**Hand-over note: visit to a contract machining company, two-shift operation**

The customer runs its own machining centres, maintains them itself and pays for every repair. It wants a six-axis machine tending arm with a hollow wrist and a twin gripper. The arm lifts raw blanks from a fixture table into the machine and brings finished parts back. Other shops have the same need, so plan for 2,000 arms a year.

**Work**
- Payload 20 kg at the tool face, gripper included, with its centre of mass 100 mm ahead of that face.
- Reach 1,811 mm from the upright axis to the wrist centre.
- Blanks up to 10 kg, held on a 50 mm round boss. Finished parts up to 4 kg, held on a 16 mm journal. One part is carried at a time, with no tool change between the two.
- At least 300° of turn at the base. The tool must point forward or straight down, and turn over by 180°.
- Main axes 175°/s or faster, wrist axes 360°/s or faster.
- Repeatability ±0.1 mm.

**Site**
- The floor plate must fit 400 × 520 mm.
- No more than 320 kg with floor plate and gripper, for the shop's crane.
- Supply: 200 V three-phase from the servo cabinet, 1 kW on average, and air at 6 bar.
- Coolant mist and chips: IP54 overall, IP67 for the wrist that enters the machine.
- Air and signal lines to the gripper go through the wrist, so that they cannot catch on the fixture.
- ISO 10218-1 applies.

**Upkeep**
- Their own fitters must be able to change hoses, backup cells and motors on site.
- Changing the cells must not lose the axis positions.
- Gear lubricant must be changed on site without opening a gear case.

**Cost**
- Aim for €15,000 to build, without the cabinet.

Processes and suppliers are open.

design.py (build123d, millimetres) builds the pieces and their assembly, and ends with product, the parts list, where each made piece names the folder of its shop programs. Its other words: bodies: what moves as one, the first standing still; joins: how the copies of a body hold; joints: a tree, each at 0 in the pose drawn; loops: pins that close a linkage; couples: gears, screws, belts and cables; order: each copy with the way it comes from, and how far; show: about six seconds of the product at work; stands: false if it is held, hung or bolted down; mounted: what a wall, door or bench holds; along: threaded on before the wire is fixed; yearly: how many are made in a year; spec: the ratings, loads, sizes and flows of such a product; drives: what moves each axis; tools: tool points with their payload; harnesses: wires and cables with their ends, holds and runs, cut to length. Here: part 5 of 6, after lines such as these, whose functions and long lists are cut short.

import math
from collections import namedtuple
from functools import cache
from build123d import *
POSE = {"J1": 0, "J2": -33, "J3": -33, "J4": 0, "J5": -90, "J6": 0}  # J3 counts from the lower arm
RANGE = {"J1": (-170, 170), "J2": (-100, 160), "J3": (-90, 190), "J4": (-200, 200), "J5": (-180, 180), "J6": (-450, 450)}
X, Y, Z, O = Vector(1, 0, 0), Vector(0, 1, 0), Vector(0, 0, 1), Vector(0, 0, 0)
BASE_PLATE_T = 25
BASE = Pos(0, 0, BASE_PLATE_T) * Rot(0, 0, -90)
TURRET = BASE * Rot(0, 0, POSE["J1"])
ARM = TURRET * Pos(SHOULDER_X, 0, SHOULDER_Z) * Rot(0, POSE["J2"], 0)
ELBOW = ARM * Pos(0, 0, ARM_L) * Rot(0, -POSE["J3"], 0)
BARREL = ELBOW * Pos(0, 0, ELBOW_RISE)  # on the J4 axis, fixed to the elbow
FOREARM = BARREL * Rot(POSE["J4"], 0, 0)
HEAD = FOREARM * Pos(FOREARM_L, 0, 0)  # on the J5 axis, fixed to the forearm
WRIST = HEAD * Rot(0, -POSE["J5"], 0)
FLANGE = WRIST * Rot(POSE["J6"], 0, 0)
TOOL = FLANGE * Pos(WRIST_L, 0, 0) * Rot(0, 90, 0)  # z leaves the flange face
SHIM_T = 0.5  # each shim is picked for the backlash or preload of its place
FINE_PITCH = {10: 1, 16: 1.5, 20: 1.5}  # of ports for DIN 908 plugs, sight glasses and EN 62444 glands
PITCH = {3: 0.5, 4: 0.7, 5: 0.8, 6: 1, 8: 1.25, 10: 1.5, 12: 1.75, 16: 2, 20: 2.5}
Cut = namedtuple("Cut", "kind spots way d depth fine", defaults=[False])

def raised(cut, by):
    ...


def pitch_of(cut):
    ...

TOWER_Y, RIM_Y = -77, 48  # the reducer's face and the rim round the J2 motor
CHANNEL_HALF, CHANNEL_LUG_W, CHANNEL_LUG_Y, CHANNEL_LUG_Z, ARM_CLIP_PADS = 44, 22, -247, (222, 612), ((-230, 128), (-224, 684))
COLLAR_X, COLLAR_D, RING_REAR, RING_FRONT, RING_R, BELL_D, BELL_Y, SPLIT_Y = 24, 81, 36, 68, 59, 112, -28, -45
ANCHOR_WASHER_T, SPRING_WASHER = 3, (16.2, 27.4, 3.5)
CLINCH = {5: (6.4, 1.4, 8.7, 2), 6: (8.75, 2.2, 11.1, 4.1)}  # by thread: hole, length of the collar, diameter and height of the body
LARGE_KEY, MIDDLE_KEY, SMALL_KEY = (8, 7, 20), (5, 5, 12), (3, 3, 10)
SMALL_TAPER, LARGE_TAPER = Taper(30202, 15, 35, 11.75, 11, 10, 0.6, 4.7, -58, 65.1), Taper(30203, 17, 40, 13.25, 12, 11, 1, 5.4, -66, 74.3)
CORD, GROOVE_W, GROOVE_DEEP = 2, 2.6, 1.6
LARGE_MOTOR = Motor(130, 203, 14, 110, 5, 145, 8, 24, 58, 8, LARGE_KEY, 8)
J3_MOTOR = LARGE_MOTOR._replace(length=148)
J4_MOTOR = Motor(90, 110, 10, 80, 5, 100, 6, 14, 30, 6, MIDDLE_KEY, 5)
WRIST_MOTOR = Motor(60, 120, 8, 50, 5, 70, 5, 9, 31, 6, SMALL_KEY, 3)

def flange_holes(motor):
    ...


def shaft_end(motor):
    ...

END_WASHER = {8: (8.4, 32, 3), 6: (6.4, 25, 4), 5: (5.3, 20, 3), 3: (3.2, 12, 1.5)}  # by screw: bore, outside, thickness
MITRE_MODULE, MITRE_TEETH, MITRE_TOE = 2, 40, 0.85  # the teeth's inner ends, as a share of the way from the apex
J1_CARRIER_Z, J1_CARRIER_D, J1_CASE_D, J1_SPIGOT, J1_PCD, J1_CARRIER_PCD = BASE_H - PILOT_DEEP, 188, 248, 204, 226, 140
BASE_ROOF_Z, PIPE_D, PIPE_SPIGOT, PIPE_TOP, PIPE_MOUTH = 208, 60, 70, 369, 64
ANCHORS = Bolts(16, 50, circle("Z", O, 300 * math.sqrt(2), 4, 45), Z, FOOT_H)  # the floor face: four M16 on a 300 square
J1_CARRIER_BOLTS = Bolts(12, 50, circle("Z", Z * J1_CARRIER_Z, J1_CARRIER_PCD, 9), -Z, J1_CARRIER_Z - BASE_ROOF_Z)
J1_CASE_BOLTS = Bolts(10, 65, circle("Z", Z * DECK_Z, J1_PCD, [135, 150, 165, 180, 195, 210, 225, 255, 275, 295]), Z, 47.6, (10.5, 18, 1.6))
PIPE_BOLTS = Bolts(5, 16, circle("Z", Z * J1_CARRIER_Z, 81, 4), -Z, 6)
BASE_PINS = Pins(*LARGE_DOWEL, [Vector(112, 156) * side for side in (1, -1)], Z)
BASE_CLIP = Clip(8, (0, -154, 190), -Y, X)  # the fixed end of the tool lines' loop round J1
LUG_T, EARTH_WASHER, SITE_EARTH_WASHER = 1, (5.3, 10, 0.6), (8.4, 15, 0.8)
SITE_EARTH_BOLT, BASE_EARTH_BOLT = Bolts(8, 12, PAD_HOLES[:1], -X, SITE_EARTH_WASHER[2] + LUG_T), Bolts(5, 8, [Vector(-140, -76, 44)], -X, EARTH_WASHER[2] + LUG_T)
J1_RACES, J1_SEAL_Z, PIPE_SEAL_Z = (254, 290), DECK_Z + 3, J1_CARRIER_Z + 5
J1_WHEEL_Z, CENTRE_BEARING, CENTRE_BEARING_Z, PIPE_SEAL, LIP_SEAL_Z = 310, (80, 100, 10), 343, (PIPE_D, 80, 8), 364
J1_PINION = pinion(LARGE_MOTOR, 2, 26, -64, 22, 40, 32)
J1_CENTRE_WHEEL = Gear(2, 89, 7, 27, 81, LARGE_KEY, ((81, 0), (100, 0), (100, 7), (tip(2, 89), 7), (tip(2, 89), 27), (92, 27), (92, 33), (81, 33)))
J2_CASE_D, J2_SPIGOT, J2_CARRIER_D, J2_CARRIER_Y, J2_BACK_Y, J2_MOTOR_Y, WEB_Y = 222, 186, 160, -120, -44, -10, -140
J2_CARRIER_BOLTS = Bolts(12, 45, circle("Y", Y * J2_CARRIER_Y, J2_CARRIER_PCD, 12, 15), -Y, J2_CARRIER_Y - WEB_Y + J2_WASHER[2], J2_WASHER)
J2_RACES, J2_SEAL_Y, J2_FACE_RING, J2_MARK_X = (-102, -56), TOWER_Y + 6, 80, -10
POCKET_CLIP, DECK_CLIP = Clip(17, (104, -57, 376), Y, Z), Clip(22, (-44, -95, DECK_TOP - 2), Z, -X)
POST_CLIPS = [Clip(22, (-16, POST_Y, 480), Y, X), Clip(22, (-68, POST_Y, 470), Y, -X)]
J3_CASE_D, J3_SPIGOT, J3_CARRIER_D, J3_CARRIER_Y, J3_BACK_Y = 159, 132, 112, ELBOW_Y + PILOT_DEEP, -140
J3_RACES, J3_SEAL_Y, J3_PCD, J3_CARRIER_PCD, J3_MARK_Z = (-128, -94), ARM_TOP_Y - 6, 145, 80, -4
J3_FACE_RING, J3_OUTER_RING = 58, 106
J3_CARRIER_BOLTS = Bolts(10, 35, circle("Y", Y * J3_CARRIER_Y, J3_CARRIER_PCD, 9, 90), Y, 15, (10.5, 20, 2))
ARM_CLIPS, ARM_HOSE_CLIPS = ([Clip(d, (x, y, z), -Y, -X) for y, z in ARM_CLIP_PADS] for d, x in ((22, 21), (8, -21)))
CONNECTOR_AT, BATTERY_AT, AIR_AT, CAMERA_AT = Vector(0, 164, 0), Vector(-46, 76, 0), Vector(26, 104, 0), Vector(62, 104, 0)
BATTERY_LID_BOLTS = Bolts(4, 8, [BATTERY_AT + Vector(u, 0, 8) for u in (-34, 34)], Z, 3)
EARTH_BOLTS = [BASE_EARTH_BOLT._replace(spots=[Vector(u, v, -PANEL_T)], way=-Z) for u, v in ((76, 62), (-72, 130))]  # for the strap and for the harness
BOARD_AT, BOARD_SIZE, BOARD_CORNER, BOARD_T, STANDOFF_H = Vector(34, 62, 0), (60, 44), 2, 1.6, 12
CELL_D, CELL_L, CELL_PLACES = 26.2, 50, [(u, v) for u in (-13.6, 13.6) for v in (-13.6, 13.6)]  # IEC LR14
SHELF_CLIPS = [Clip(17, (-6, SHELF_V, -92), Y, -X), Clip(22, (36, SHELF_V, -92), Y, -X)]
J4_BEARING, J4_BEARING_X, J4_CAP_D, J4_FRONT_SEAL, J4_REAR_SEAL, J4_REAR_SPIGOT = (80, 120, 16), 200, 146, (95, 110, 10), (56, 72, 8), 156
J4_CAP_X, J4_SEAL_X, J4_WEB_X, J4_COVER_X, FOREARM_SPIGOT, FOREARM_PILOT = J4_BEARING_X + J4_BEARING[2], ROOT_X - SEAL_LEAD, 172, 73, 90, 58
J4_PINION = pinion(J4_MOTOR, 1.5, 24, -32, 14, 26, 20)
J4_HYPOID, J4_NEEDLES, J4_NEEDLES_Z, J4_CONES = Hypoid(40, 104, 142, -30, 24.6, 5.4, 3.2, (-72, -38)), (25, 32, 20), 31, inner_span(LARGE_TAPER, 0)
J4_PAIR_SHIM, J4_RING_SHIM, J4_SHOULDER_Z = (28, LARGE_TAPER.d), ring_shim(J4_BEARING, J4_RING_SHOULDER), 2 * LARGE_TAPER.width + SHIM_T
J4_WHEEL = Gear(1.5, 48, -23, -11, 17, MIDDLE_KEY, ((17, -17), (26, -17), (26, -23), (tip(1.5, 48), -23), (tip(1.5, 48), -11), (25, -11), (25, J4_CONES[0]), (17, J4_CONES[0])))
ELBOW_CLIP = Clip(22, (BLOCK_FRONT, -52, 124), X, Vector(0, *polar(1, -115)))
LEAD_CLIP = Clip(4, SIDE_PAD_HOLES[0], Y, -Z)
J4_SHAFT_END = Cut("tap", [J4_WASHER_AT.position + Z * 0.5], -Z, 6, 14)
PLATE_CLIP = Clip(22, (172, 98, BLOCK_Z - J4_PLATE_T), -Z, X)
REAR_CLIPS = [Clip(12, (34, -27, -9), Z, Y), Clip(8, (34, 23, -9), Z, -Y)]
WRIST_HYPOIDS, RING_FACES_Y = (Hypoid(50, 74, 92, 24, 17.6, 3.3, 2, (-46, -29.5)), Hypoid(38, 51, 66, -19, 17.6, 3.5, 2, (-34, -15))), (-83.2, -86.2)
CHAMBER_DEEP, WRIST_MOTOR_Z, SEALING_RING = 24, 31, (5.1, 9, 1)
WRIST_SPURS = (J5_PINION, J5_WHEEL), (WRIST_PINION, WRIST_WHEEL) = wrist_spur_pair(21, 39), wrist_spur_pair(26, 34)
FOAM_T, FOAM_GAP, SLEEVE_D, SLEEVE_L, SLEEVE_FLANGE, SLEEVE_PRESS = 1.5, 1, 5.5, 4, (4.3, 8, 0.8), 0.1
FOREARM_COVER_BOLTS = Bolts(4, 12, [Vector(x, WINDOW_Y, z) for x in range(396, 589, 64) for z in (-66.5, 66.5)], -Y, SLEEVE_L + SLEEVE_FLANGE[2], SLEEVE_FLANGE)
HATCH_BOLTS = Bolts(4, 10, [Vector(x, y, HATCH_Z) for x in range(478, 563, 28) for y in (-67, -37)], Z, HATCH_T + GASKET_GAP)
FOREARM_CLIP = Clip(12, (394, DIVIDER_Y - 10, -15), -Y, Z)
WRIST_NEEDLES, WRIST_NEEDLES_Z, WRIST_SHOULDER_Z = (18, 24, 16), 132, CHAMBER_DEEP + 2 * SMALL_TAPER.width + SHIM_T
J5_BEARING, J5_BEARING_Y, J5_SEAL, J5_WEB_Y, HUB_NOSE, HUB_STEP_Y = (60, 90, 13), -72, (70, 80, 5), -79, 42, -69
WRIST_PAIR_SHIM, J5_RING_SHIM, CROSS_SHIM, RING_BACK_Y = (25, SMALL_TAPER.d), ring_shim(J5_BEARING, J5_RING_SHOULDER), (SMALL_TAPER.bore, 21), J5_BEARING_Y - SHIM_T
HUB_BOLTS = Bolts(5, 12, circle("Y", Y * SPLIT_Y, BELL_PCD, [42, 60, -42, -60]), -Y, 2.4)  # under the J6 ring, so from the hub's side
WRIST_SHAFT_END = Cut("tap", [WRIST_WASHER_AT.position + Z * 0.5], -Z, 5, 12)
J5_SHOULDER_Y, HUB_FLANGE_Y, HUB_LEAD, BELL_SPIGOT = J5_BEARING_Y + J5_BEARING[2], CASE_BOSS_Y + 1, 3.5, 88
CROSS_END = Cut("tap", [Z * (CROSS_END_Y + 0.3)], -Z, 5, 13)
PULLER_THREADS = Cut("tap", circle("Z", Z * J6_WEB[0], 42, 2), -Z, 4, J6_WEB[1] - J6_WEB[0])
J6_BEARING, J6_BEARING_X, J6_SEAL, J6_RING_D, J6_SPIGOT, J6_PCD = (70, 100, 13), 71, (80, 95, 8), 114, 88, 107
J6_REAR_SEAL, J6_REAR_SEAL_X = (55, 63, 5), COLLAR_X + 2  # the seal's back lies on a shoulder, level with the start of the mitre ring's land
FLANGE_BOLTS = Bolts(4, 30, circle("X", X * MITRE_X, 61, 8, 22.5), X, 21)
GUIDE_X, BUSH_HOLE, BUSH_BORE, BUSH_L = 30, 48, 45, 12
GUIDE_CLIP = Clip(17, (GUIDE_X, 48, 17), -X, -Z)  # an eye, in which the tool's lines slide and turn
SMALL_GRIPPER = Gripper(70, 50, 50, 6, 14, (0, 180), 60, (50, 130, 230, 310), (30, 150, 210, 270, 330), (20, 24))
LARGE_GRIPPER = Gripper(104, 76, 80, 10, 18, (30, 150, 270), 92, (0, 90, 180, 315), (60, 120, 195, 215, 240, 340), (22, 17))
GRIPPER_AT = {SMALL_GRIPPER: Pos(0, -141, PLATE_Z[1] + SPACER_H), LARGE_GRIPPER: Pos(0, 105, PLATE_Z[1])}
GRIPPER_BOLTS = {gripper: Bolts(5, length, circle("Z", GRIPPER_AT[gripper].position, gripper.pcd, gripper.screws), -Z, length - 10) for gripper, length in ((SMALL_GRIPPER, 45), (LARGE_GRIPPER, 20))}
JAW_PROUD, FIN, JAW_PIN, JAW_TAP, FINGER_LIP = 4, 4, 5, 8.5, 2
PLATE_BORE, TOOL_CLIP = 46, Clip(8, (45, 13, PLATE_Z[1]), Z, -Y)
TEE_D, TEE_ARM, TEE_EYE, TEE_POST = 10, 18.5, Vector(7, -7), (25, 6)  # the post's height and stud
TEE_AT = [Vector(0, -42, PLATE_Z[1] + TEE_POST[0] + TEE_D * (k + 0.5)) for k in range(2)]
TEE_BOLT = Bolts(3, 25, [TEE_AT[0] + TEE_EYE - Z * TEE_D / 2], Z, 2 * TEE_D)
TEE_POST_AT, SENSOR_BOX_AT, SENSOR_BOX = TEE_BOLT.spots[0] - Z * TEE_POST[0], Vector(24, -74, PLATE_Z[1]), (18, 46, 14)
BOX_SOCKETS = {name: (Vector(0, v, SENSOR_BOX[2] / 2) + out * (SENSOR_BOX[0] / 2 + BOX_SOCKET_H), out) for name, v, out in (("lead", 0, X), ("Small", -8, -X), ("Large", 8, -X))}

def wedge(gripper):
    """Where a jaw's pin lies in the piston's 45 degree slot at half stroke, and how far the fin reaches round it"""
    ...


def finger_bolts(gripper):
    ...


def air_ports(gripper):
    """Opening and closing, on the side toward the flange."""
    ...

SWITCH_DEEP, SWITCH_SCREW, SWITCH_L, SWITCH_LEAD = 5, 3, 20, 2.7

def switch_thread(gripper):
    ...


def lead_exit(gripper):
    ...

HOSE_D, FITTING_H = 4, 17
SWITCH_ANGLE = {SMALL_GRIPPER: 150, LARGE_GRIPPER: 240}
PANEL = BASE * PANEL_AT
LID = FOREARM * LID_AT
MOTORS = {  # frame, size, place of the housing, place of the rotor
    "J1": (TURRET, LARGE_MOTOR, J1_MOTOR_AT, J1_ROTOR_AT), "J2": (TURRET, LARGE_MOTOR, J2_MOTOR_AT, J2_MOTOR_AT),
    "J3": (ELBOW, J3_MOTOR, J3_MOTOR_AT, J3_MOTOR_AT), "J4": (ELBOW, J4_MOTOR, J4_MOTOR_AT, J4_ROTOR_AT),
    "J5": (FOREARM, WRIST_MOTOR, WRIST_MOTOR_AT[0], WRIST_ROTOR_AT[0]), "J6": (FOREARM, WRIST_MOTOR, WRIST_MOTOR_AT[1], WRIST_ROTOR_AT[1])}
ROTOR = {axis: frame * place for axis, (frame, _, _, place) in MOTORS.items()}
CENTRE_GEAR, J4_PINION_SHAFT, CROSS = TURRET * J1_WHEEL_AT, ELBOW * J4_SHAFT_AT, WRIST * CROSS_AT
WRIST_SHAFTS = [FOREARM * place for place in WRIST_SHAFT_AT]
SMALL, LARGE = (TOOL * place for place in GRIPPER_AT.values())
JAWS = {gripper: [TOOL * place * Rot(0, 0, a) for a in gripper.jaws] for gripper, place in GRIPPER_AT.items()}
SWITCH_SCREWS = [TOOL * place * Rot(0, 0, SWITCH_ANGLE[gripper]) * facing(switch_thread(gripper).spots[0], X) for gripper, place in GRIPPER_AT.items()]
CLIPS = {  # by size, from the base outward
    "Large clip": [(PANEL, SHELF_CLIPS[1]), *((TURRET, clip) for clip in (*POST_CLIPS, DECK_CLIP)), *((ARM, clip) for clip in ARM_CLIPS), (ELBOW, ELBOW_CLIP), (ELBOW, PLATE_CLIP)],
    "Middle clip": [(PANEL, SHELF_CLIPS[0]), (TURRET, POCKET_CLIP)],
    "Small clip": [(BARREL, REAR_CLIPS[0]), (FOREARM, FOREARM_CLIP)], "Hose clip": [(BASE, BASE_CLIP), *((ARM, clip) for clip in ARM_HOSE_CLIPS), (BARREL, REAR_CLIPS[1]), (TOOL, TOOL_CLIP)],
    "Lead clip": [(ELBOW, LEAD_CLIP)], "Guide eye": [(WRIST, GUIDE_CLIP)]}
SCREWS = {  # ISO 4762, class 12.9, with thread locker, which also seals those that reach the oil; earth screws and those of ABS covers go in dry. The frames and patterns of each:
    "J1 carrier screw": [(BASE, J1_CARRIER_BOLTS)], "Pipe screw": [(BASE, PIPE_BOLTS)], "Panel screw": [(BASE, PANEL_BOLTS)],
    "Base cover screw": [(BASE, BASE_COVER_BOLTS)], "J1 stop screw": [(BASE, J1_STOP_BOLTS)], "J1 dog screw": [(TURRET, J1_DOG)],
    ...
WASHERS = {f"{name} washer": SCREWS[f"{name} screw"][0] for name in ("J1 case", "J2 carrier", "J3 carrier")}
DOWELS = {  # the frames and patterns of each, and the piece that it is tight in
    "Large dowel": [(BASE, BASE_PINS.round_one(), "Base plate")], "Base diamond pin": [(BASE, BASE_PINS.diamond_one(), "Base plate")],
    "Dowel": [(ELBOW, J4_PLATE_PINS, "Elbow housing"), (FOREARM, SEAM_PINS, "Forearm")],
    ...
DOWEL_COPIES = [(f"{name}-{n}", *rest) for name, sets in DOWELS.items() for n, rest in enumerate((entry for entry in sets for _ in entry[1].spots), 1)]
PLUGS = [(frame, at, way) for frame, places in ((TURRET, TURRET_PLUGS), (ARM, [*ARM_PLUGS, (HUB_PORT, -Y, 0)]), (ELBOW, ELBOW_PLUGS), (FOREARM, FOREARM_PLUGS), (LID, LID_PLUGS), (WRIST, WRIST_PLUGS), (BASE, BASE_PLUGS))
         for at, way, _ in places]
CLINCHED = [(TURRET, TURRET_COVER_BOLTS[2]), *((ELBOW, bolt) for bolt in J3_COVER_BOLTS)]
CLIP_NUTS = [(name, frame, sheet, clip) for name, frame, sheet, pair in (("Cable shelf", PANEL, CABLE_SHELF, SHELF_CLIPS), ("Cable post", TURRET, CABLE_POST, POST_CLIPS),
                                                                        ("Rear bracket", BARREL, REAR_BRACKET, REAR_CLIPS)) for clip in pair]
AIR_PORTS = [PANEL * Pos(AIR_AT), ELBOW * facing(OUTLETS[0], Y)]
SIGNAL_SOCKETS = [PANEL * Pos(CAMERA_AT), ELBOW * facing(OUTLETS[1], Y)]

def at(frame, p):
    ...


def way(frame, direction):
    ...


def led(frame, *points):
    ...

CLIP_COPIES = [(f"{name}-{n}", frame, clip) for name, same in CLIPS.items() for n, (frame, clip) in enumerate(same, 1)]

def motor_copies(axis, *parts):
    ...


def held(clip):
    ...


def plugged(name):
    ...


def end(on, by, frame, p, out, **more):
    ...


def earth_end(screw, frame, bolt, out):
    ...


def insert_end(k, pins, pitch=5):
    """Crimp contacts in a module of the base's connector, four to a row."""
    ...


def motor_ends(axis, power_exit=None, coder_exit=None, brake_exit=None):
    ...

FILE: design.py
# Rails, all from the cabinet through the base's panel but the last:
#   200 V three-phase PWM from the six-axis amplifier: J1 13 A, J2 14 A, J3 6 A, J4 3.8 A, J5 and J6 3.5 A (up to three times that while speeding up)
#   90 V DC from the amplifier's brake outputs, 0.3 A a brake; the cabinet's two-channel stop circuit cuts both rails, and its key switch locks both channels open
#   5 V, 0.3 A a pulse coder, from the servo card, which also reads its serial pair; each screen goes by a pin of its own to the cabinet's screen bar
#   24 V, 0.5 A from the cabinet's inputs and outputs, to the elbow's socket, and from there to the two gripper sensors
#   6 V, 0.2 mA a pulse coder, from the four cells through the backup board
# J1 and J2 hang on the turret harness, the other motors on the arm harness.
# The harnesses are drawn in through the base's open window and clipped afterwards; their tails are made off on the panel before it is closed.
# Through J1 and J4 they lie loose in a wide braid, so that each wire twists by itself.
# The tool's lines are a harness of their own. One valve on the floor, with two coils and no spring, works both grippers through two clear hoses, which are clipped beside the arm's sleeves.
# From the barrel's rear to the clamp under the tool plate, hoses and lead are greased and lie loose: they slide in the eye, and each takes J6's turns over that length.
# With this tool the controller holds J5 to 95 degrees each way, as the plate's long end would meet the wrist case at 98, and J6 to 270.
# It also holds every move with a part in the jaws to 3 m/s2.
MOTOR_WIRE = {"J1": ("AWG12", 13), "J2": ("AWG12", 14), "J3": ("AWG18", 6), "J4": ("AWG20", 3.8)}
WRIST_AMPS, PHASE_COLOURS = 3.5, {"U": "red", "V": "white", "W": "black"}
CORE_COLOURS = ("brown", "white", "blue", "black", "grey", "pink")
# The contacts of U, V, W and earth. A six-pole M23 insert is 1, 2, PE, 4, 5, 6; those of M17 and M-coded M12 are 1 to 5 and PE, with the brake on 4 and 5.
M23_CONTACTS, POWER_CONTACTS = ("1", "2", "6", "PE"), ("1", "2", "3", "PE")
TOOL_NETS = ("+24V", "small open", "24V return", "small shut", "large open", "large shut")


def motor_wires(*axes):
    wires = []
    for k, axis in enumerate(axes):
        (size, amps), contacts = MOTOR_WIRE[axis], M23_CONTACTS if MOTORS[axis][1] is LARGE_MOTOR else POWER_CONTACTS
        cores = [*((f"{axis} {phase}", f"{size} flex 600 V {colour}", amps) for phase, colour in PHASE_COLOURS.items()), ("PE", f"{size} flex 600 V green-yellow")]
        wires += [[net, f"power.{6 * k + n + 1}", f"{axis} power.{contacts[n]}", *rest] for n, (net, *rest) in enumerate(cores)]
    return wires


def wrist_motor_quad(axis, first_pin):
    cores = [*((f"{axis} {phase}", colour, WRIST_AMPS) for phase, colour in PHASE_COLOURS.items()), ("PE", "green-yellow", 0)]
    return {"kind": "4x0.5 twisted quad, fine-stranded 600 V ETFE robot wire", "d": 4.6, "from": "power", "to": f"{axis} power",
            "cores": [[net, str(first_pin + n + 1), POWER_CONTACTS[n], *rest] for n, (net, *rest) in enumerate(cores)]}


def twisted_pairs(*axes):
    """The brakes' and the coders' backup wires, without a jacket."""
    pairs = []
    for k, axis in enumerate(axes):
        plug, plus, minus = ("brake", "1", "2") if MOTORS[axis][1] is LARGE_MOTOR else ("power", "4", "5")
        pairs += [{"kind": "2x0.34 twisted pair, fine-stranded ETFE robot wire", "d": 2.5, "from": "power", "to": f"{axis} {plug}",
                   "cores": [[f"{axis} brake+", str(6 * k + 5), plus, "yellow", 0.3], [f"{axis} brake-", str(6 * k + 6), minus, "blue", 0.3]]},
                  {"kind": "2x0.14 twisted pair, fine-stranded ETFE robot wire", "d": 1.6, "from": "backup", "to": f"{axis} coder",
                   "cores": [[f"BAT{axis[1]}", str(2 * k + 1), "6", "orange", 0.001], ["GND", str(2 * k + 2), "7", "grey", 0.001]]}]
    return pairs


def cable(kind, d, start, finish, nets, amps, first_pin=0):
    return {"kind": kind, "d": d, "from": start, "to": finish,
            "cores": [[net, str(first_pin + pin), str(pin), colour, amps if pin in (1, 3) else 0.02] for pin, (net, colour) in enumerate(zip(nets, CORE_COLOURS), 1)]}


def coder_cables(*axes):
    """The fifth core is the screen's drain wire."""
    return [cable("2x0.25+3x0.08 screened robot cable", 3.8, "signals", f"{axis} coder", ("+5V", f"{axis} data+", "0V", f"{axis} data-", "screen"), 0.3, 5 * k) for k, axis in enumerate(axes)]


def hose(colour, start, finish, d=HOSE_D, bore=2.5):
    return {"kind": f"{colour} PU hose {d}x{bore}", "d": d, "from": start, "to": finish}


def covered(cover, *via):
    return {"via": list(via), "cover": cover}


GRIPPERS = {"Small": SMALL_GRIPPER, "Large": LARGE_GRIPPER}
STROKES = ("opening", "closing")


def sensor_end(name, gripper):
    return end(f"{name} gripper sensor-1", "lead", TOOL * GRIPPER_AT[gripper] * Rot(0, 0, SWITCH_ANGLE[gripper]), lead_exit(gripper), X)


def box_end(name, pins):
    return end("Sensor box-1", f"M8 {pins}", TOOL * Pos(SENSOR_BOX_AT), *BOX_SOCKETS[name], keyed=f"marked {name.lower()}")


HARNESSES = [
    {"name": "Cells", "after": "Backup board-1",
     "ends": {"case": end("Battery box-1", "lead", PANEL, BATTERY_AT + Vector(14, 0, 6 - CELL_L), -Z, row=way(PANEL, Y), pitch=4), "board": {"board": "Backup board-1", "ref": "J1"}},
     "runs": [covered("twisted", "case", 80, "board")],
     "wires": [["CELLS", "case.1", "board.1", "AWG24 red", 0.01], ["GND", "case.2", "board.2", "AWG24 black", 0.01]]},
    {"name": "Earth strap", "after": "Earth screw-3",
     "ends": {"base": earth_end("Earth screw-3", BASE, BASE_EARTH_BOLT, Z), "panel": earth_end("Earth screw-1", PANEL, EARTH_BOLTS[0], Y)},
     "runs": [["base", 130, *led(BASE, (-122, -74, 85), (-135, -78, 118), (-158, -80, 105)), "panel"]], "wires": [["PE", "base.1", "panel.1", "AWG12 flex green-yellow"]]},
    {"name": "Site earth", "after": "Site earth screw-1",
     "ends": {"base": earth_end("Site earth screw-1", BASE, SITE_EARTH_BOLT, -Y), "floor": {"by": "open", "at": at(BASE, (-300, -170, 4 - BASE_PLATE_T)), "out": way(BASE, X)}},
     "runs": [["base", 200, *led(BASE, (-190, -185, 40)), "floor"]], "wires": [["PE", "base.1", "floor.1", "6 mm2 flex green-yellow"]]},
    {"name": "Turret", "after": "Push-in fitting-4",
     "ends": {"power": insert_end(0, 13, 6), "signals": insert_end(1, 10), "backup": {"board": "Backup board-1", "ref": "J2"},
              "earth": earth_end("Earth screw-2", PANEL, EARTH_BOLTS[1], X),
              **{name: plug | {"after": "@J1 motor"} for name, plug in motor_ends("J1", -Z, X, X).items()}, **motor_ends("J2", -Y, X, Y)},
     "holds": {"shelf": held(SHELF_CLIPS[0]), "plug": plugged("Turret"), "pocket": held(POCKET_CLIP), "fork": {"at": at(TURRET, (120, 75, 398)), "along": way(TURRET, Y)}},
     "runs": [["power", 75, "shelf"], ["signals", 75, "shelf"], ["power", 95, *led(PANEL, (-52, 146, -45)), "earth"],
              covered("twisted", "backup", 145, *led(PANEL, (0, 100, -55), (-42, 132, -60), (-38, 156, -64)), "shelf"),
              covered("braid", "shelf", 360, *led(BASE, (-32, 44, 134), (2, 58, 134), (4, 38, 172), (-2, 16, 215), (-2, 14, 290)), "plug", 175, *led(TURRET, (22, -2, 432), (65, -42, 402)), "pocket"),
              covered("sleeve", "pocket", 160, *led(TURRET, (148, -20, 390), (130, 35, 385)), "fork"),
              covered("sleeve", "fork", 300, *led(TURRET, (95, 170, 415), (40, 220, 440), (0, 225, 480)), "J1 power"),
              covered("sleeve", "fork", 350, *led(TURRET, (88, 170, 420), (55, 205, 520), (50, 185, 600)), "J1 coder"),
              covered("sleeve", "fork", 90, "J2 power"), covered("sleeve", "fork", 225, *led(TURRET, (180, 150, 430), (200, 205, 452)), "J2 coder"),
              covered("sleeve", "fork", 190, *led(TURRET, (100, 175, 404)), "J1 brake"), covered("sleeve", "fork", 125, *led(TURRET, (135, 112, 400), (165, 90, 408)), "J2 brake")],
     "wires": [*motor_wires("J1", "J2"), ["PE", "power.13", "earth.1", "AWG12 flex green-yellow"]], "cables": [*coder_cables("J1", "J2"), *twisted_pairs("J1", "J2")]},
    {"name": "Arm", "after": "Push-in fitting-4",
     "ends": {"power": insert_end(2, 24), "signals": insert_end(3, 20), "backup": {"board": "Backup board-1", "ref": "J3"},
              **{f"air {k}": end(f"Air port-{k}", "fitting", frame, Z * -14, -Z) for k, frame in enumerate(AIR_PORTS, 1)},
              **{f"socket {k}": end(f"Signal socket-{k}", "solder", frame, Z * -12, -Z, row=way(frame, X), pitch=2.5) for k, frame in enumerate(SIGNAL_SOCKETS, 1)},
              **motor_ends("J3", X, X), **motor_ends("J4", X, X), **motor_ends("J5"), **motor_ends("J6")},
     "holds": {"shelf": held(SHELF_CLIPS[1]), "plug": plugged("Arm"), "post": held(POST_CLIPS[0]), "post rear": held(POST_CLIPS[1]), "deck": held(DECK_CLIP),
               "arm foot": held(ARM_CLIPS[0]), "arm head": held(ARM_CLIPS[1]), "elbow": held(ELBOW_CLIP), "plate": held(PLATE_CLIP), "rear": held(REAR_CLIPS[0]), "forearm": held(FOREARM_CLIP)},
     "runs": [["power", 72, "shelf"], ["signals", 82, "shelf"], covered("twisted", "backup", 145, *led(PANEL, (60, 110, -55), (58, 152, -60)), "shelf"),
              ["air 1", 175, *led(PANEL, (40, 110, -50), (68, 140, -45), (48, 162, -55)), "shelf"], ["socket 1", 140, *led(PANEL, (70, 130, -45), (55, 160, -62)), "shelf"],
              covered("braid", "shelf", 490, *led(BASE, (-22, -42, 112), (35, -72, 92), (48, -55, 150), (6, -13, 208), (-3, -12, 290)), "plug", 106, "post"),
              covered("sleeve", "post", 165, *led(TURRET, (-42, -18, 532)), "post rear"), covered("grey sleeve", "post rear", 150, *led(TURRET, (-86, -35, 400)), "deck"),
              covered("grey sleeve", "deck", 700, *led(TURRET, (-55, -200, 350), (50, -305, 305), (115, -290, 460)), "arm foot"),
              covered("sleeve", "arm foot", 559, "arm head"),
              covered("grey sleeve", "arm head", 760, *led(ELBOW, (5, -290, -25), (50, -400, -55), (130, -410, -50), (180, -285, 5), (200, -169, 80)), "elbow"),
              covered("grey sleeve", "elbow", 175, *led(ELBOW, (208, -10, 72), (195, 35, 64)), "plate"),
              ["plate", 165, *led(ELBOW, (170, 135, 70), (135, 100, 65)), "air 2"], ["plate", 135, *led(ELBOW, (175, 130, 50), (150, 105, 48)), "socket 2"],
              covered("sleeve", "plate", 120, *led(ELBOW, (192, 135, 40)), "J4 power"), covered("sleeve", "plate", 200, *led(ELBOW, (198, 140, 30), (190, 105, -40)), "J4 coder"),
              covered("sleeve", "plate", 340, *led(ELBOW, (185, 143, 30), (130, 125, -28), (80, 85, -45), (62, 75, -90)), "J3 power"),
              covered("sleeve", "plate", 285, *led(ELBOW, (180, 146, 30), (120, 135, -35), (75, 128, -48)), "J3 coder"),
              covered("sleeve", "plate", 470, *led(ELBOW, (160, 140, 85), (60, 115, 105), (-10, 40, 160), (-25, -8, 230)), "rear"),
              covered("braid", "rear", 438, *led(FOREARM, (150, -13, 6), (250, -12, 0), (305, -25, -42)), "forearm"),
              *(["forearm", length, *led(FOREARM, (425, -52, 5 * side), (446, -76, 6 * side), (425, -101, 7 * side), (396, y, 19 * side)), f"{axis} {kind}"]  # service loops
                for axis, side in (("J5", 1), ("J6", -1)) for kind, length, y in (("power", 185, -92), ("coder", 215, -76)))],
     "wires": motor_wires("J3", "J4"),
     "cables": [*coder_cables("J3", "J4", "J5", "J6"), *twisted_pairs("J3", "J4", "J5", "J6"), wrist_motor_quad("J5", 12), wrist_motor_quad("J6", 18),
                cable("6x0.14 robot cable", 4, "socket 1", "socket 2", TOOL_NETS, 0.5), hose("black", "air 1", "air 2", 6, 4)]},
    {"name": "Tool lines", "after": "@connector cover",
     "ends": {"valve": {"by": "open", "at": at(BASE, (40, -330, 12 - BASE_PLATE_T)), "out": way(BASE, Y)},  # on the floor
              "elbow": end("Signal socket-2", "M12 8", SIGNAL_SOCKETS[1], Z * 14, Z, exit=way(ELBOW, Z)), "box": box_end("lead", 6),
              **{stroke: end("Valve tee-1", "fitting", TOOL, p + X * TEE_ARM, X) for stroke, p in zip(STROKES, TEE_AT)}},
     "holds": {"base": held(BASE_CLIP), "arm foot": held(ARM_HOSE_CLIPS[0]), "arm head": held(ARM_HOSE_CLIPS[1]), "side": held(LEAD_CLIP), "rear": held(REAR_CLIPS[1]), "tool": held(TOOL_CLIP)},
     "runs": [covered("ties", "valve", 305, *led(BASE, (25, -230, 20), (15, -182, 100)), "base"),
              covered("ties", "base", 1230, *led(BASE, (15, -180, 262), (18, -240, 255), (22, -265, 80), (28, -330, 15), (35, -385, 110), (45, -345, 240), (130, -290, 460)), "arm foot"),
              ["arm foot", 565, *led(ARM, *((-16, -238, z) for z in CHANNEL_LUG_Z)), "arm head"],
              covered("ties", "arm head", 760, *led(ELBOW, (-10, -275, 30), (-80, -260, 170), (-130, -150, 245), (-70, -20, 250)), "rear"),
              ["elbow", 190, *led(ELBOW, (134, 160, 122), (125, 108, 108)), "side", 270, *led(ELBOW, (20, 75, 135), (-22, 30, 205), (-10, 12, 245)), "rear"],
              ["rear", 1100, *led(FOREARM, (150, 10, 0), (340, 6, 0), (520, 0, 0), (700, 0, 0), (765, 50, -15), (815, 92, -20)),
               *led(WRIST, *(GUIDE_CLIP.centre() + Y * s - X * 3 for s in (24, 10, 0, -10)), (18, 10, 2), (50, 0, 4)), *led(TOOL, (-6, 0, 0), (8, 0, 20)), "tool"],
              *(["tool", length, *led(TOOL, (76, -20, p.Z - 14), (55, -42, p.Z)), stroke] for stroke, p, length in zip(STROKES, TEE_AT, (120, 128))),
              ["tool", 150, *led(TOOL, (75, -4, 24), (100, -38, 26)), "box"]],
     "cables": [*(hose("clear", "valve", stroke) for stroke in STROKES), cable("6x0.14 torsion-rated robot cable", 3.8, "elbow", "box", TOOL_NETS, 0.04)]},
    *({"name": f"{name} {stroke} hose", "after": "Push-in fitting-4",
       "ends": {"tee": end("Valve tee-1", "fitting", TOOL, TEE_AT[k] - out * TEE_ARM, -out),
                "gripper": end(f"Push-in fitting-{2 * n + k + 1}", "fitting", TOOL * GRIPPER_AT[gripper], port + out * FITTING_H, out)},
       "runs": [["tee", length, "gripper"]], "cables": [hose("clear", "tee", "gripper")]}
      for n, ((name, gripper), length) in enumerate(zip(GRIPPERS.items(), (32, 63))) for k, (stroke, (port, out)) in enumerate(zip(STROKES, air_ports(gripper)))),
    *({"name": f"{name} sensor", "after": "Push-in fitting-4", "ends": {"sensor": sensor_end(name, GRIPPERS[name]), "box": box_end(name, 4)}, "runs": [["sensor", length, *led(TOOL, bow), "box"]],
       "cables": [cable("4x0.08 robot cable", SWITCH_LEAD, "box", "sensor", ("+24V", f"{name.lower()} open", "24V return", f"{name.lower()} shut"), 0.02)]}
      for name, length, bow in (("Small", 95, (-50, -100, 42)), ("Large", 165, (-50, -30, 32))))]

# ---------------------------------------------------------------- the product

YELLOW, BLACK, RED = "#e3b514 paint", "blackened steel", "#b3222a plastic"
IRON, A356, C45, GEAR_STEEL, ALUMINIUM, SHEET, PLATE = "ductile iron", "aluminium A356", "steel C45", "case-hardening steel 16MnCr5", "aluminium 6061-T6", "steel DC01", "mild steel S235"
A356_STATE = "heat-treated to T6, 70 HB at least"  # by the foundry, before any cut: 8 h at 540 C, a quench in hot water, 4 h at 155 C


def made(material, finish, *names):
    return {name: {"folder": name.lower().replace(" ", "_"), "material": material, "finish": finish} for name in names}


def bought(what, finish, grams=None, material="steel", **more):
    return {"bought": what, "finish": finish, "material": material, **({"grams": grams} if grams else {}), **more}


def tapped(*cuts):
    return [{"male": False, "d": cut.d, "pitch": pitch_of(cut), "from": list(Vector(p)), "to": list(Vector(p) - cut.way * cut.depth)} for cut in cuts for p in cut.spots]


def stud(d, pitch, length, male=True):
    return [{"male": male, "d": d, "pitch": pitch, "from": [0, 0, 0], "to": [0, 0, -length]}]


def motor_pieces(name, motor, rating, grams):
    what = f"AC servo motor {rating}, with shaft seal, 90 V spring brake and absolute pulse coder"
    flange = {"threads": tapped(flange_holes(motor))} if motor is WRIST_MOTOR else {}
    return {f"{name} motor housing": bought(what, "black paint", 0.2 * grams, "aluminium", **flange), f"{name} motor stator": bought(what, "copper", 0.38 * grams),
            f"{name} motor brake": bought(what, "zinc steel", 0.17 * grams), f"{name} motor encoder": bought(what, RED, 0.04 * grams - 10, "PBT"),
            f"{name} motor encoder board": bought(what, "green plastic", 10, "FR4"), f"{name} motor rotor": bought(what, "bright steel", 0.21 * grams, threads=tapped(shaft_end(motor)))}


def reducer_pieces(axis, what, grams, carrier, case=()):
    return {f"{axis} reducer case": bought(what, BLACK, 0.42 * grams, threads=tapped(*case)), f"{axis} reducer carrier": bought(what, BLACK, 0.54 * grams, threads=tapped(*carrier)),
            f"{axis} reducer input": bought(what, "ground steel", 0.04 * grams)}


def bearing_pieces(name, kind, size):
    return {f"{name} bearing {ring}": bought(f"{kind} {size[0]} x {size[1]} x {size[2]}", "ground steel", material="bearing steel") for ring in ("outer", "inner")}


def gripper_pieces(name, gripper, newtons, grams):
    what = f"pneumatic {len(gripper.jaws)}-jaw gripper, wedge cylinder {gripper.bore}, {gripper.stroke} mm and {newtons} N a jaw at 6 bar"
    holes = [raised(GRIPPER_BOLTS[gripper].tapped(), -GRIPPER_AT[gripper].position), *(Cut("tap", [p], way, 5, 5) for p, way in air_ports(gripper))]
    return {f"{name} gripper body": bought(what, "aluminium", 0.6 * grams, "aluminium", threads=tapped(*holes)), f"{name} gripper piston": bought(what, "bright steel", 0.2 * grams),
            f"{name} gripper jaw": bought(what, BLACK, 0.2 * grams / len(gripper.jaws), threads=tapped(finger_bolts(gripper).tapped(JAW_TAP))),
            f"{name} gripper sensor": bought("magnetic T-slot sensor with two switching points, 24 V, IP67, with its lead", "black plastic", 1, "PA6", threads=tapped(switch_thread(gripper)))}


# J1 to J3 run in grease, J4 and the wrist in oil. Machined faces of gear cases that have no O-ring or gasket take anaerobic flange sealant, which also fills the gaps under the bearings' caps
J4_SET, J5_SET, J6_SET = (f"case-hardened, lapped hypoid gear pair {hypoid.teeth}:1, ring {hypoid.outer}, cut to drawing" for hypoid in (J4_HYPOID, *WRIST_HYPOIDS))
MITRE_SET = f"case-hardened, lapped mitre gear pair, module {MITRE_MODULE}, {MITRE_TEETH} teeth, cut to drawing"
BATTERY_CASE = "panel battery case for four C cells, 6 V, with lid, contacts and threaded brass inserts"
PIECES = {
    **made(PLATE, "#55534c paint", "Base plate"), **made("cast iron", "#3b3a38 paint", "Base"), **made(SHEET, "#3b3a38 paint", "Base cover"), **made(IRON, YELLOW, "Turret"),
    **made(A356, YELLOW, "Lower arm", "Elbow housing", "Forearm", "Wrist case", "Wrist lid", "Tilting housing"),
    **made("ABS", "#e3b514 plastic", "Turret cover", "Elbow cover", "Forearm cover"),
    **made(PLATE, "#3b3a38 paint", "Connector panel"), **made(PLATE, YELLOW, "Connector cover"), **made(PLATE, "zinc steel", "Cable post", "J4 retainer"), **made(SHEET, "zinc steel", "Cable shelf"),
    **made(SHEET, YELLOW, "Cable hood", "Turret end plate", "Arm channel", "J3 end plate", "Rear bracket", "Forearm hatch", "Seal plate"),
    **made(GEAR_STEEL, "ground steel", "J1 centre wheel", "J1 pinion", "J4 pinion", "J4 wheel", "J5 pinion", "J5 wheel", "Wrist pinion", "Wrist wheel"),
    **made(C45, BLACK, "Cable pipe", "J1 stop", "J4 spindle", "Cross spacer", "Wrist retainer", "J5 clamp ring", "J6 bearing housing", "J6 seal cap", "Tool flange", "Small finger", "Large finger"),
    **made(C45, YELLOW, "J5 hub"), **made(ALUMINIUM, YELLOW, "J4 seal cap", "J4 rear cover", "J4 motor plate"), **made(ALUMINIUM, "aluminium", "Tool plate", "Gripper spacer"),
    **made("rubber NBR", "grey rubber", "Lid gasket", "Base gasket", "Panel gasket", "Hatch gasket"), **made("foam", "black rubber", "Cover gasket", "Cover end seal", "Pipe plug"), **made("FR4", "green plastic", "Backup board"),
    **made("spring steel", "bright steel", "J4 ring shim", "J5 ring shim"),
    **made("card", "grey rubber", "Seam gasket"),  # oil-proof gasket paper, bound with nitrile
    **motor_pieces("Large", LARGE_MOTOR, "200 V 12 N m 4000 rpm", 13200), **motor_pieces("J3", J3_MOTOR, "200 V 8 N m 4000 rpm", 9600),
    **motor_pieces("J4", J4_MOTOR, "200 V 2.5 N m 5000 rpm", 4200), **motor_pieces("Wrist", WRIST_MOTOR, "200 V 1.9 N m 6000 rpm, IP67, tapped flange", 2100),
    **reducer_pieces("J1", "hollow cycloidal reducer 35:1, 980 N m, with main bearings and seal", 19500, [J1_CARRIER_BOLTS.tapped(), PIPE_BOLTS.tapped()], [J1_CASE_BOLTS.tapped()]),
    **reducer_pieces("J2", "cycloidal reducer 135:1, 1225 N m, with main bearings and seal", 13900, [J2_CARRIER_BOLTS.tapped()]),
    **reducer_pieces("J3", "cycloidal reducer 131:1, 412 N m, with main bearings and seal", 6300, [J3_CARRIER_BOLTS.tapped()]),
    "J4 hypoid pinion": bought(J4_SET, "ground steel", threads=tapped(J4_SHAFT_END)), "J4 ring gear": bought(J4_SET, "ground steel"),
    "J5 hypoid pinion": bought(J5_SET, "ground steel", threads=tapped(WRIST_SHAFT_END)), "J5 ring gear": bought(J5_SET, "ground steel"),
    "J6 hypoid pinion": bought(J6_SET, "ground steel", threads=tapped(WRIST_SHAFT_END)), "J6 ring gear": bought(J6_SET, "ground steel", threads=tapped(PULLER_THREADS)),
    "Cross shaft": bought(MITRE_SET, "ground steel", threads=tapped(CROSS_END)), "Mitre ring": bought(MITRE_SET, "ground steel", threads=tapped(FLANGE_BOLTS.tapped())),
    **bearing_pieces("Centre", "thin section bearing", CENTRE_BEARING),
    **bearing_pieces("J4 needle", "drawn cup needle bearing HK2520,", J4_NEEDLES), **bearing_pieces("Free", "drawn cup needle bearing HK1816,", WRIST_NEEDLES),
    **{piece: entry for name, taper in (("J4 pinion", LARGE_TAPER), ("Fixed", SMALL_TAPER), ("Cross", SMALL_TAPER))
       for piece, entry in bearing_pieces(name, f"taper roller bearing {taper.name},", taper[1:]).items()},
    **{f"{name} shim": bought(f"shim ring {bore} x {d} x {SHIM_T}, steel, DIN 988", "bright steel")
       for name, (bore, d) in (("J4 pinion", J4_PAIR_SHIM), ("Wrist pinion", WRIST_PAIR_SHIM), ("Cross", CROSS_SHIM))},
    "Sealing ring": bought("flat sealing ring DIN 7603 5 x 9 x 1, copper, for M5", "copper", material="copper"),
    "Hub screw": bought(f"low head socket screw DIN 7984 M{HUB_BOLTS.d} x {HUB_BOLTS.length}, class 10.9", BLACK, threads=stud(HUB_BOLTS.d, PITCH[HUB_BOLTS.d], HUB_BOLTS.length)),
    **bearing_pieces("J4", "crossed roller bearing", J4_BEARING), **bearing_pieces("J5", "crossed roller bearing", J5_BEARING), **bearing_pieces("J6", "crossed roller bearing", J6_BEARING),
    **{f"{name} seal": bought("rotary shaft seal {} x {} x {}, type AS with dust lip, nbr".format(*size), "black rubber", material="rubber NBR")
       for name, size in (("Pipe", PIPE_SEAL), ("J4 front", J4_FRONT_SEAL), ("J4 rear", J4_REAR_SEAL), ("J5", J5_SEAL), ("J6", J6_SEAL), ("J6 rear", J6_REAR_SEAL))},
    **{f"{name} O-ring": bought(f"ORING {spigot - 2 * GROOVE_DEEP:g}x{CORD}", "black rubber", material="rubber NBR")
       for name, spigot in (("J1", J1_SPIGOT), ("Pipe", PIPE_SPIGOT), ("J2", J2_SPIGOT), ("J3", J3_SPIGOT), ("J4", J4_REAR_SPIGOT),
                            ("J2 face", J2_FACE_RING), ("J3 face", J3_FACE_RING), ("J3 outer", J3_OUTER_RING), ("Forearm outer", FOREARM_SPIGOT), ("Forearm inner", FOREARM_PILOT),
                            ("Large motor", LARGE_MOTOR.pilot), ("J4 motor", J4_MOTOR.pilot), ("Wrist motor", WRIST_MOTOR.pilot))},
    **{f"{name} key": bought("parallel key DIN6885 A {} x {} x {}, steel C45".format(*key), "bright steel") for name, key in (("Large", LARGE_KEY), ("Middle", MIDDLE_KEY), ("Small", SMALL_KEY))},
    **{f"{name} end washer": bought("shaft end washer {} x {} x {}".format(*END_WASHER[d]), BLACK) for name, d in (("Large", 8), ("J4", 6), ("Middle", 5), ("Small", 3))},
    **{name: bought(f"cushioned cable clamp for a bundle of {clip.d}, M6", "zinc steel", 0.7 * clip.d) for name, ((_, clip), *_) in CLIPS.items() if clip is not GUIDE_CLIP},
    "Guide eye": bought(f"guide eye {GUIDE_CLIP.d} with a smooth polyamide lining, M6", "zinc steel", 12),
    **{name: {"bought": f"ISO4762 M{sets[0][1].d}x{sets[0][1].length}", "finish": BLACK} for name, sets in SCREWS.items() if name != "Hatch screw"},
    "Hatch screw": {"bought": f"ISO7380 M{HATCH_BOLTS.d}x{HATCH_BOLTS.length}", "finish": BLACK},
    **gripper_pieces("Small", SMALL_GRIPPER, 350, 550), **gripper_pieces("Large", LARGE_GRIPPER, 600, 1850),
    "Valve tee": bought(f"double push-in tee to drawing, {HOSE_D} mm tube, 10 bar, with a piloted check valve in the closing line and a sunk hand vent", "aluminium", 60, "aluminium"),
    "Tee post": bought(f"hexagon standoff M3 x {TEE_POST[0]}, male-female, 5.5 across flats, steel", "nickel",
                       threads=stud(TEE_BOLT.d, PITCH[TEE_BOLT.d], TEE_POST[1]) + tapped(Cut("tap", [Z * TEE_POST[0]], Z, TEE_BOLT.d, TEE_POST[1] + 1))),
    "Sensor box": bought("passive sensor distributor, two M8 sockets of 4 pins to one of 6, IP67", "black plastic", 22, "PA6"),
    "Wrist bush": bought(f"snap bush for a {BUSH_HOLE} hole, bore {BUSH_BORE}, polyamide, with a rounded mouth", "black plastic", 4, "PA6"),
    "Sensor screw": {"bought": f"ISO4026 M{SWITCH_SCREW}x{SWITCH_DEEP}"}, "Anchor spring washer": bought("spring lock washer M16, DIN 127 B, {} x {} x {}".format(*SPRING_WASHER), "zinc steel", material="spring steel"),
    **{name: bought("hardened washer {} x {} x {}, 300 HV".format(*bolts.washer), BLACK) for name, (_, bolts) in WASHERS.items() if bolts is not J3_CARRIER_BOLTS},
    "J3 carrier washer": bought("sealing washer {} x {} x {}, 300 HV, with a bonded nitrile bead".format(*J3_CARRIER_BOLTS.washer), BLACK),
    **{f"{name} washer": bought("serrated lock washer DIN 6798 A {} x {} x {}".format(*size), "zinc steel", material="spring steel") for name, size in (("Earth", EARTH_WASHER), ("Site earth", SITE_EARTH_WASHER))},
    "Cover sleeve": bought(f"knurled, flanged compression limiter for M4, {SLEEVE_D} x {SLEEVE_L}, brass", "brass", material="brass"),
    "Anchor washer": {"bought": f"ISO7089 M{ANCHORS.d}", "finish": "zinc steel"}, "Anchor bolt": {"bought": f"ISO4017 M{ANCHORS.d}x{ANCHORS.length}", "finish": "zinc steel"},
    "Battery lid screw": bought("slotted cheese head screw M4 x 8", "nickel", threads=stud(4, PITCH[4], BATTERY_LID_BOLTS.length)),
    **{name: {"bought": f"ISO2338 {pins.d}x{pins.length}"} if pins.relieved is None
       else bought(f"diamond dowel pin {pins.d} x {pins.length}, shank p6, head {pins.d - pins.under:g}, hardened and ground", "ground steel")
       for name, ((_, pins, _), *_) in DOWELS.items()},
    "Eye bolt": bought("eye bolt DIN580 M10, 230 kg, steel C15E, zinc-plated", "zinc steel", 93, threads=stud(10, 1.5, 17)),
    "Oil plug": bought("screw plug DIN908 M10x1, steel, hexagon socket 5, with captive nitrile seal", BLACK, threads=stud(10, FINE_PITCH[10], 8)),
    "Sight glass": bought("oil sight glass M16x1.5, with captive nitrile seal", "aluminium", 9, "aluminium", threads=stud(16, FINE_PITCH[16], 6)),
    "Buffer": bought("rubber stop buffer 52 x 16 with steel insert", "black rubber", 55, "rubber"),
    "Guide tube": bought("corrugated guide tube 42, polyamide, with end cuff", "black plastic", 70, "PA6"),
    "Base connector": bought("heavy-duty bulkhead connector 24 B, four crimp modules, 250 V, 40 A for J1 and J2, 16 A for the rest", "#8d8f90 paint", 420, "aluminium"),
    "Battery box": bought(BATTERY_CASE, "black plastic", 70, "ABS", threads=tapped(raised(BATTERY_LID_BOLTS.tapped(), -BATTERY_AT))), "Battery lid": bought(BATTERY_CASE, "black plastic", 25, "ABS"),
    "Backup cell": bought("alkaline cell LR14 1.5 V", "nickel", 66),
    "Standoff": bought("hexagon standoff M3 x 12, female-female, 5.5 across flats, brass", "brass", material="brass", threads=stud(3, 0.5, -STANDOFF_H, False)),
    "Air port": bought("push-in bulkhead union M14x1, 6 mm tube, 10 bar", "brass", material="brass", threads=stud(14, 1, 14)),
    "Signal socket": bought("panel socket M12, 8 pins, M14x1 neck", "nickel", 20, "brass", threads=stud(14, 1, 12)),
    **{name: bought(f"self-clinching nut M{d}", "zinc steel", threads=tapped(Cut("tap", [Z * CLINCH[d][1]], Z, d, CLINCH[d][1] + CLINCH[d][3]))) for name, d in (("Clinch nut", 5), ("Clip nut", 6), ("Hood nut", 6))},
    "Panel nut": bought("panel nut M14x1", "nickel", material="brass", threads=stud(14, 1, 3, False)),
    "Push-in fitting": bought(f"push-in pneumatic fitting M5, {HOSE_D} mm tube, 10 bar", "nickel", 5, "brass", threads=stud(5, 0.8, 4))}


def first(*names):
    return [f"{name}-1" for name in names]


def copies(name, *numbers):
    return [f"{name}-{n}" for n in numbers]

def screw_copies(name, *patterns):
    """The copies of a screw in the given patterns of it, or in all."""
    owners = [k for k, (_, bolts) in enumerate(SCREWS[name]) for _ in bolts.spots]
    return [f"{name}-{n}" for n, k in enumerate(owners, 1) if k in patterns or not patterns]


def washer_copies(name):
    return [f"{name}-{n + 1}" for n, _ in enumerate(WASHERS[name][1].spots)]


def fixed_on(*frames):
    """The screws, washers, dowels, clips, nuts and plugs that are placed in these frames."""
    there = lambda frame: any(frame is f for f in frames)
    return [*(copy for name, sets in SCREWS.items() for k, (frame, _) in enumerate(sets) if there(frame) for copy in screw_copies(name, k)),
            *(copy for copy, frame, _ in CLIP_COPIES if there(frame)), *(f"Clip nut-{n}" for n, (_, frame, _, _) in enumerate(CLIP_NUTS, 1) if there(frame)),
            *(copy for copy, frame, _, _ in DOWEL_COPIES if there(frame)), *(copy for name, (frame, _) in WASHERS.items() if there(frame) for copy in washer_copies(name)),
            *(f"Oil plug-{n}" for n, (frame, _, _) in enumerate(PLUGS, 1) if there(frame))]


def rings(name, n=1):
    return [f"{name} bearing outer-{n}", f"{name} bearing inner-{n}"]


COVER_SLEEVES = copies("Cover sleeve", *range(1, len(FOREARM_COVER_BOLTS.spots) + 1))
SPUR_COPIES = {1: first("J5 pinion", "J5 wheel"), 2: first("Wrist pinion", "Wrist wheel")}
JAW_LIST = [(name, gripper, n, frame) for name, gripper in GRIPPERS.items() for n, frame in enumerate(JAWS[gripper], 1)]
BODIES = {
    "base": first("Base plate", "Base"),
    "turret": [*first("Turret", "J1 reducer case", "J1 O-ring", "Pipe seal", "Pipe plug", "Centre bearing outer", "Cable post", "Cable hood", "Turret end plate", "Clinch nut", "Turret cover", "J2 reducer case", "J2 O-ring"),
               *copies("Eye bolt", 1, 2), *copies("Hood nut", 1, 2), *motor_copies("J1"), *motor_copies("J2"), *copies("Large motor O-ring", 1, 2), *fixed_on(TURRET)],
    "lower arm": [*first("Lower arm", "J2 reducer carrier", "J2 face O-ring", "Buffer", "Arm channel", "J3 reducer case", "J3 O-ring"), *fixed_on(ARM)],
    "elbow": [*first("Elbow housing", "J3 reducer carrier", "J3 face O-ring", "J3 outer O-ring", "J3 end plate", "Elbow cover", "Connector cover", "J4 motor plate", "Sight glass", "J4 retainer", "J4 bearing outer", "J4 seal cap",
                     "J4 front seal", "J4 rear cover", "J4 rear seal", "J4 O-ring", "Rear bracket", "J4 motor O-ring"), *motor_copies("J3"), *motor_copies("J4"), "Large motor O-ring-3",
              *copies("J4 pinion bearing outer", 1, 2), *first("J4 pinion shim", "J4 needle bearing outer"), "Air port-2", "Signal socket-2", *copies("Panel nut", 2, 4), *copies("Clinch nut", 2, 3), *screw_copies("J4 retainer screw"), *fixed_on(ELBOW, BARREL)],
    "forearm": [*first("Forearm", "J4 spindle", "Forearm outer O-ring", "Forearm inner O-ring", "Seam gasket", "J4 ring gear", "J4 ring shim", "J4 bearing inner", "Forearm cover", "Forearm hatch", "Guide tube", "Wrist case", "Lid gasket", "Wrist lid", "Wrist retainer",
                       "J5 bearing outer", "J5 clamp ring", "J5 seal", "Hatch gasket", "Cover gasket", "Cover end seal"), *COVER_SLEEVES, *motor_copies("J5"), *motor_copies("J6"), *copies("Wrist motor O-ring", 1, 2),
                *copies("Fixed bearing outer", 1, 2, 3, 4), *copies("Wrist pinion shim", 1, 2), *copies("Sealing ring", *range(1, 9)), *copies("Free bearing outer", 1, 2), *fixed_on(FOREARM, HEAD, LID)],
    "wrist": [*first("Tilting housing", "J5 hub", "J5 ring gear", "J5 ring shim", "J5 bearing inner", "J6 bearing housing", "J6 bearing outer", "J6 seal cap", "J6 seal", "J6 rear seal", "Seal plate", "Wrist bush"),
              *copies("Hub screw", 1, 2, 3, 4), *copies("Cross bearing outer", 1, 2), *fixed_on(WRIST)],
    "hand": [*first("Tool flange", "Mitre ring", "J6 bearing inner", "Tool plate", "Gripper spacer", "Small gripper body", "Large gripper body", "Small gripper sensor",
                    "Large gripper sensor", "Tee post", "Valve tee", "Sensor box"), *copies("Sensor screw", 1, 2), *copies("Push-in fitting", 1, 2, 3, 4), *fixed_on(FLANGE, TOOL, SMALL, LARGE)],
    "J1 centre gear": [*first("J1 reducer input", "J1 centre wheel", "Centre bearing inner"), "Large key-4"],
    "J1 rotor": first("Large motor rotor", "J1 pinion", "Large key", "Large end washer", "J1 pinion screw"),
    "J2 rotor": ["Large motor rotor-2", "J2 reducer input-1", "Large key-2", "Draw bolt-1"],
    "J3 rotor": ["J3 motor rotor-1", "J3 reducer input-1", "Large key-3", "Draw bolt-2"],
    "J4 rotor": first("J4 motor rotor", "J4 pinion", "Middle key", "Middle end washer", "Gear end screw"),
    "J4 shaft": [*first("J4 hypoid pinion", "J4 wheel", "J4 needle bearing inner", "J4 end washer", "J4 shaft screw"), *copies("J4 pinion bearing inner", 1, 2), "Middle key-2"],
    **{f"J{4 + n} rotor": [*(f"{name}-{n}" for name in ("Wrist motor rotor", "Small key", "Small end washer", "Wrist pinion screw")), SPUR_COPIES[n][0]] for n in (1, 2)},
    **{f"J{4 + n} shaft": [f"J{4 + n} hypoid pinion-1", f"Small key-{2 + n}", f"Middle end washer-{2 + n}", f"Gear end screw-{2 + n}",
                            SPUR_COPIES[n][1], f"Free bearing inner-{n}", *copies("Fixed bearing inner", 2 * n - 1, 2 * n)] for n in (1, 2)},
    "cross shaft": [*first("Cross shaft", "Cross spacer", "J6 ring gear"), *copies("Cross bearing inner", 1, 2), *copies("Cross shim", 1, 2, 3), "Middle end washer-2", "Gear end screw-2"],
    **{f"{name.lower()} piston": first(f"{name} gripper piston") for name in GRIPPERS},
    **{f"{name.lower()} jaw {n}": [f"{name} gripper jaw-{n}", f"{name} finger-{n}", *fixed_on(frame)] for name, _, n, frame in JAW_LIST}}


def hinge(name, on, moves, frame, axis, where=O):
    limits = {"range": [limit - POSE[name] for limit in RANGE[name]]} if name in RANGE else {}
    return {"name": name, "type": "hinge", "on": on, "moves": moves, "at": at(frame, where), "axis": way(frame, axis), **limits}


def slide(name, moves, frame, axis, gripper):
    return {"name": name, "type": "slide", "on": "hand", "moves": moves, "at": at(frame, Z * wedge(gripper)[1]), "axis": way(frame, axis), "range": [-gripper.stroke / 2, gripper.stroke / 2]}


JOINTS = [
    hinge("J1", "base", "turret", TURRET, Z, Z * J1_RACES[0]), hinge("J2", "turret", "lower arm", ARM, Y, Y * TOWER_Y), hinge("J3", "lower arm", "elbow", ELBOW, -Y, Y * J3_RACES[1]),
    hinge("J4", "elbow", "forearm", FOREARM, X, X * J4_BEARING_X), hinge("J5", "forearm", "wrist", WRIST, -Y, Y * J5_SHOULDER_Y), hinge("J6", "wrist", "hand", FLANGE, X, X * J6_BEARING_X),
    hinge("J1 centre gear", "turret", "J1 centre gear", CENTRE_GEAR, Z), hinge("J4 shaft", "elbow", "J4 shaft", J4_PINION_SHAFT, Z),
    *(hinge(f"{axis} shaft", "forearm", f"{axis} shaft", frame, Z, Z * CHAMBER_DEEP) for axis, frame in zip(("J5", "J6"), WRIST_SHAFTS)),
    hinge("cross shaft", "wrist", "cross shaft", CROSS, Z, Z * SPLIT_Y),
    *(hinge(f"{axis} rotor", on, f"{axis} rotor", ROTOR[axis], Z) for axis, on in zip(MOTORS, ("turret", "turret", "elbow", "elbow", "forearm", "forearm"))),
    slide("small grip", "small piston", SMALL, Z, SMALL_GRIPPER), slide("large grip", "large piston", LARGE, Z, LARGE_GRIPPER),
    *(slide(f"{name.lower()} jaw {n}", f"{name.lower()} jaw {n}", frame, X, gripper) for name, gripper, n, frame in JAW_LIST)]


def unit(follows, drive, ratio, *between):
    return {"follows": follows, "drive": drive, "ratio": ratio, "between": first(*between), "unit": True}


COUPLES = [
    unit("J1 centre gear", "J1", -35, "J1 reducer input", "J1 reducer carrier"), unit("J2 rotor", "J2", 135, "J2 reducer input", "J2 reducer carrier"),
    unit("J3 rotor", "J3", -131, "J3 reducer input", "J3 reducer carrier"),
    {"follows": "J4 shaft", "drive": "J4", "ratio": J4_HYPOID.teeth, "between": first("J4 hypoid pinion", "J4 ring gear")},
    {"follows": "J5 shaft", "drive": "J5", "ratio": -WRIST_HYPOIDS[0].teeth, "between": first("J5 hypoid pinion", "J5 ring gear")},
    {"follows": "cross shaft", "drive": "J6", "ratio": 1, "between": first("Cross shaft", "Mitre ring")},
    # The controller also turns the J6 shaft with J5, which carries its ring gear round.
    {"follows": "J6 shaft", "drive": "cross shaft", "ratio": WRIST_HYPOIDS[1].teeth, "between": first("J6 hypoid pinion", "J6 ring gear")},
    {"follows": "J1 rotor", "drive": "J1 centre gear", "ratio": -J1_CENTRE_WHEEL.teeth / J1_PINION.teeth, "between": first("J1 pinion", "J1 centre wheel")},
    {"follows": "J4 rotor", "drive": "J4 shaft", "ratio": J4_WHEEL.teeth / J4_PINION.teeth, "between": first("J4 pinion", "J4 wheel")},
    *({"follows": f"J{4 + n} rotor", "drive": f"J{4 + n} shaft", "ratio": driven.teeth / driving.teeth, "between": SPUR_COPIES[n]} for n, (driving, driven) in enumerate(WRIST_SPURS, 1))]
# The one-start hypoids pass 62, 57 and 58 %, a spur or mitre pair 98 %. At their motors' rated torque J4, J5 and J6 then give 121, 98 and 52 N m,
# and at full speed the motors turn 4800, 5570 and 4560 rpm. J5's 98 cover its own 55 and J6's reaction of 40.
DRIVES = [
    *({"joint": axis, "by": motor_copies(axis, "stator", "rotor"), "rated": rated, "peak": peak, "speed": speed, "brake": True, **({"with": "J5"} if axis == "J6" else {})}
      for axis, rated, peak, speed in (("J1", 980, 2450, 195), ("J2", 1225, 3060, 175), ("J3", 412, 1030, 180), ("J4", 110, 300, 360), ("J5", 55, 160, 360), ("J6", 40, 110, 550))),
    *({"joint": f"{name.lower()} grip", "by": first(f"{name} gripper body", f"{name} gripper piston"), "rated": newtons, "peak": newtons, "speed": 40} for name, newtons in (("Small", 1000), ("Large", 2700)))]


def put(frame, direction, travel, *names):
    return {"put": [name if name[0] == "@" or name[-1].isdigit() and "-" in name[-3:] else f"{name}-1" for name in names], "from": way(frame, direction), "travel": travel}


def drive_in(name, *patterns):
    return [put(frame, bolts.way, bolts.length + 2, *screw_copies(name, k)) for k, (frame, bolts) in enumerate(SCREWS[name]) if k in patterns or not patterns]


def washers_in(name):
    frame, bolts = WASHERS[f"{name} washer"]
    return [put(frame, bolts.way, 15, *washer_copies(f"{name} washer")), *drive_in(f"{name} screw")]


def press_in(pins):
    mine = [(copy, frame) for copy, frame, other, _ in DOWEL_COPIES if any(p is other.spots[0] for p in pins.spots)]
    return put(mine[0][1], pins.way, pins.length, *(copy for copy, _ in mine))


def group(name, start, steps, frame, direction, travel):
    return [{"group": name, "steps": [{"put": start}, *steps]}, put(frame, direction, travel, "@" + name)]


def motor_steps(axis, o_ring, key, gears, end_screw, travel):
    rotor = ROTOR[axis]
    return group(f"{axis} motor", motor_copies(axis) + motor_copies(axis, "rotor"),
                 [put(rotor, -Z, 70, o_ring), put(rotor, X, 20, key), *(put(rotor, -Z, 70, gear) for gear in gears), *drive_in(*end_screw)], rotor, Z, travel)


def wrist_motor_steps(n):
    """In through the forearm's side, then forward."""
    axis = f"J{4 + n}"
    built, _ = motor_steps(axis, f"Wrist motor O-ring-{n}", f"Small key-{n}", [SPUR_COPIES[n][0], f"Small end washer-{n}"], ("Wrist pinion screw", n - 1), 0)
    return [built, {"put": [f"@{axis} motor"], "path": [way(FOREARM, X * -40), way(FOREARM, Y * -100)]},
            put(FOREARM, X, 15, *copies("Sealing ring", *range(4 * n - 3, 4 * n + 1))), *drive_in("Wrist motor screw", n - 1)]


def pinion_shaft_steps(axis, hypoid, frame, bearings, key, travel):
    """The shaft is screwed into its ring gear's teeth."""
    built, last = group(f"{axis} pinion shaft", first(f"{axis} hypoid pinion"), [*(put(frame, -Z, 50, *pair) for pair in bearings), put(frame, X, 10, key)], frame, -Z, travel)
    screwed = hypoid.span[1] - hypoid.span[0]
    return [built, {"put": last["put"], "path": [way(frame, Z * -screwed), way(frame, Z * (screwed - travel))], "lead": -math.copysign(hypoid.lead, hypoid.offset), "at": at(frame, O)}]


def wrist_shaft_steps(n):
    frame = WRIST_SHAFTS[n - 1]
    return [put(frame, -Z, 160, *rings("Free", n)), put(frame, -Z, 55, f"Wrist pinion shim-{n}"),
            *pinion_shaft_steps(f"J{4 + n}", WRIST_HYPOIDS[n - 1], frame, [rings("Fixed", 2 * n - 1), rings("Fixed", 2 * n)], f"Small key-{2 + n}", 200)]


def clip_steps(*frames):
    return [put(frame, clip.way, 30, *copies) for k, (copy, frame, clip) in enumerate(CLIP_COPIES) if any(frame is f for f in frames) for copies in ([copy], screw_copies("Clip screw", k))]


def end_plate_steps(name, nuts, frame, direction, travel):
    return group(name.lower(), first(name), [put(frame, -CLINCHED[n - 1][1].way, 10, f"Clinch nut-{n}") for n in nuts], frame, direction, travel)


def bracket_steps(name, frame, direction, travel, *more):
    return group(name.lower(), first(name), [put(frame, -clip.way, 8, f"Clip nut-{n}") for n, (owner, _, _, clip) in enumerate(CLIP_NUTS, 1) if owner == name] + [*more], frame, direction, travel)


def gripper_steps(name, frame):
    jaws = [(k, n) for k, (owner, _, n, _) in enumerate(JAW_LIST) if owner == name]
    number = list(GRIPPERS).index(name)
    return group(f"{name.lower()} gripper", [*(f"{name} gripper {part}-1" for part in ("body", "piston")), *(f"{name} gripper jaw-{n}" for _, n in jaws)],
                 [put(frame, Z, 30, *(f"{name} finger-{n}" for _, n in jaws)), *drive_in("Finger screw", *(k for k, _ in jaws)),
                  put(frame, Z, 45, f"{name} gripper sensor"), put(SWITCH_SCREWS[number], Z, 8, f"Sensor screw-{number + 1}")], frame, Z, 100)


ORDER = [
    {"put": ["Base plate-1"]}, press_in(BASE_PINS),
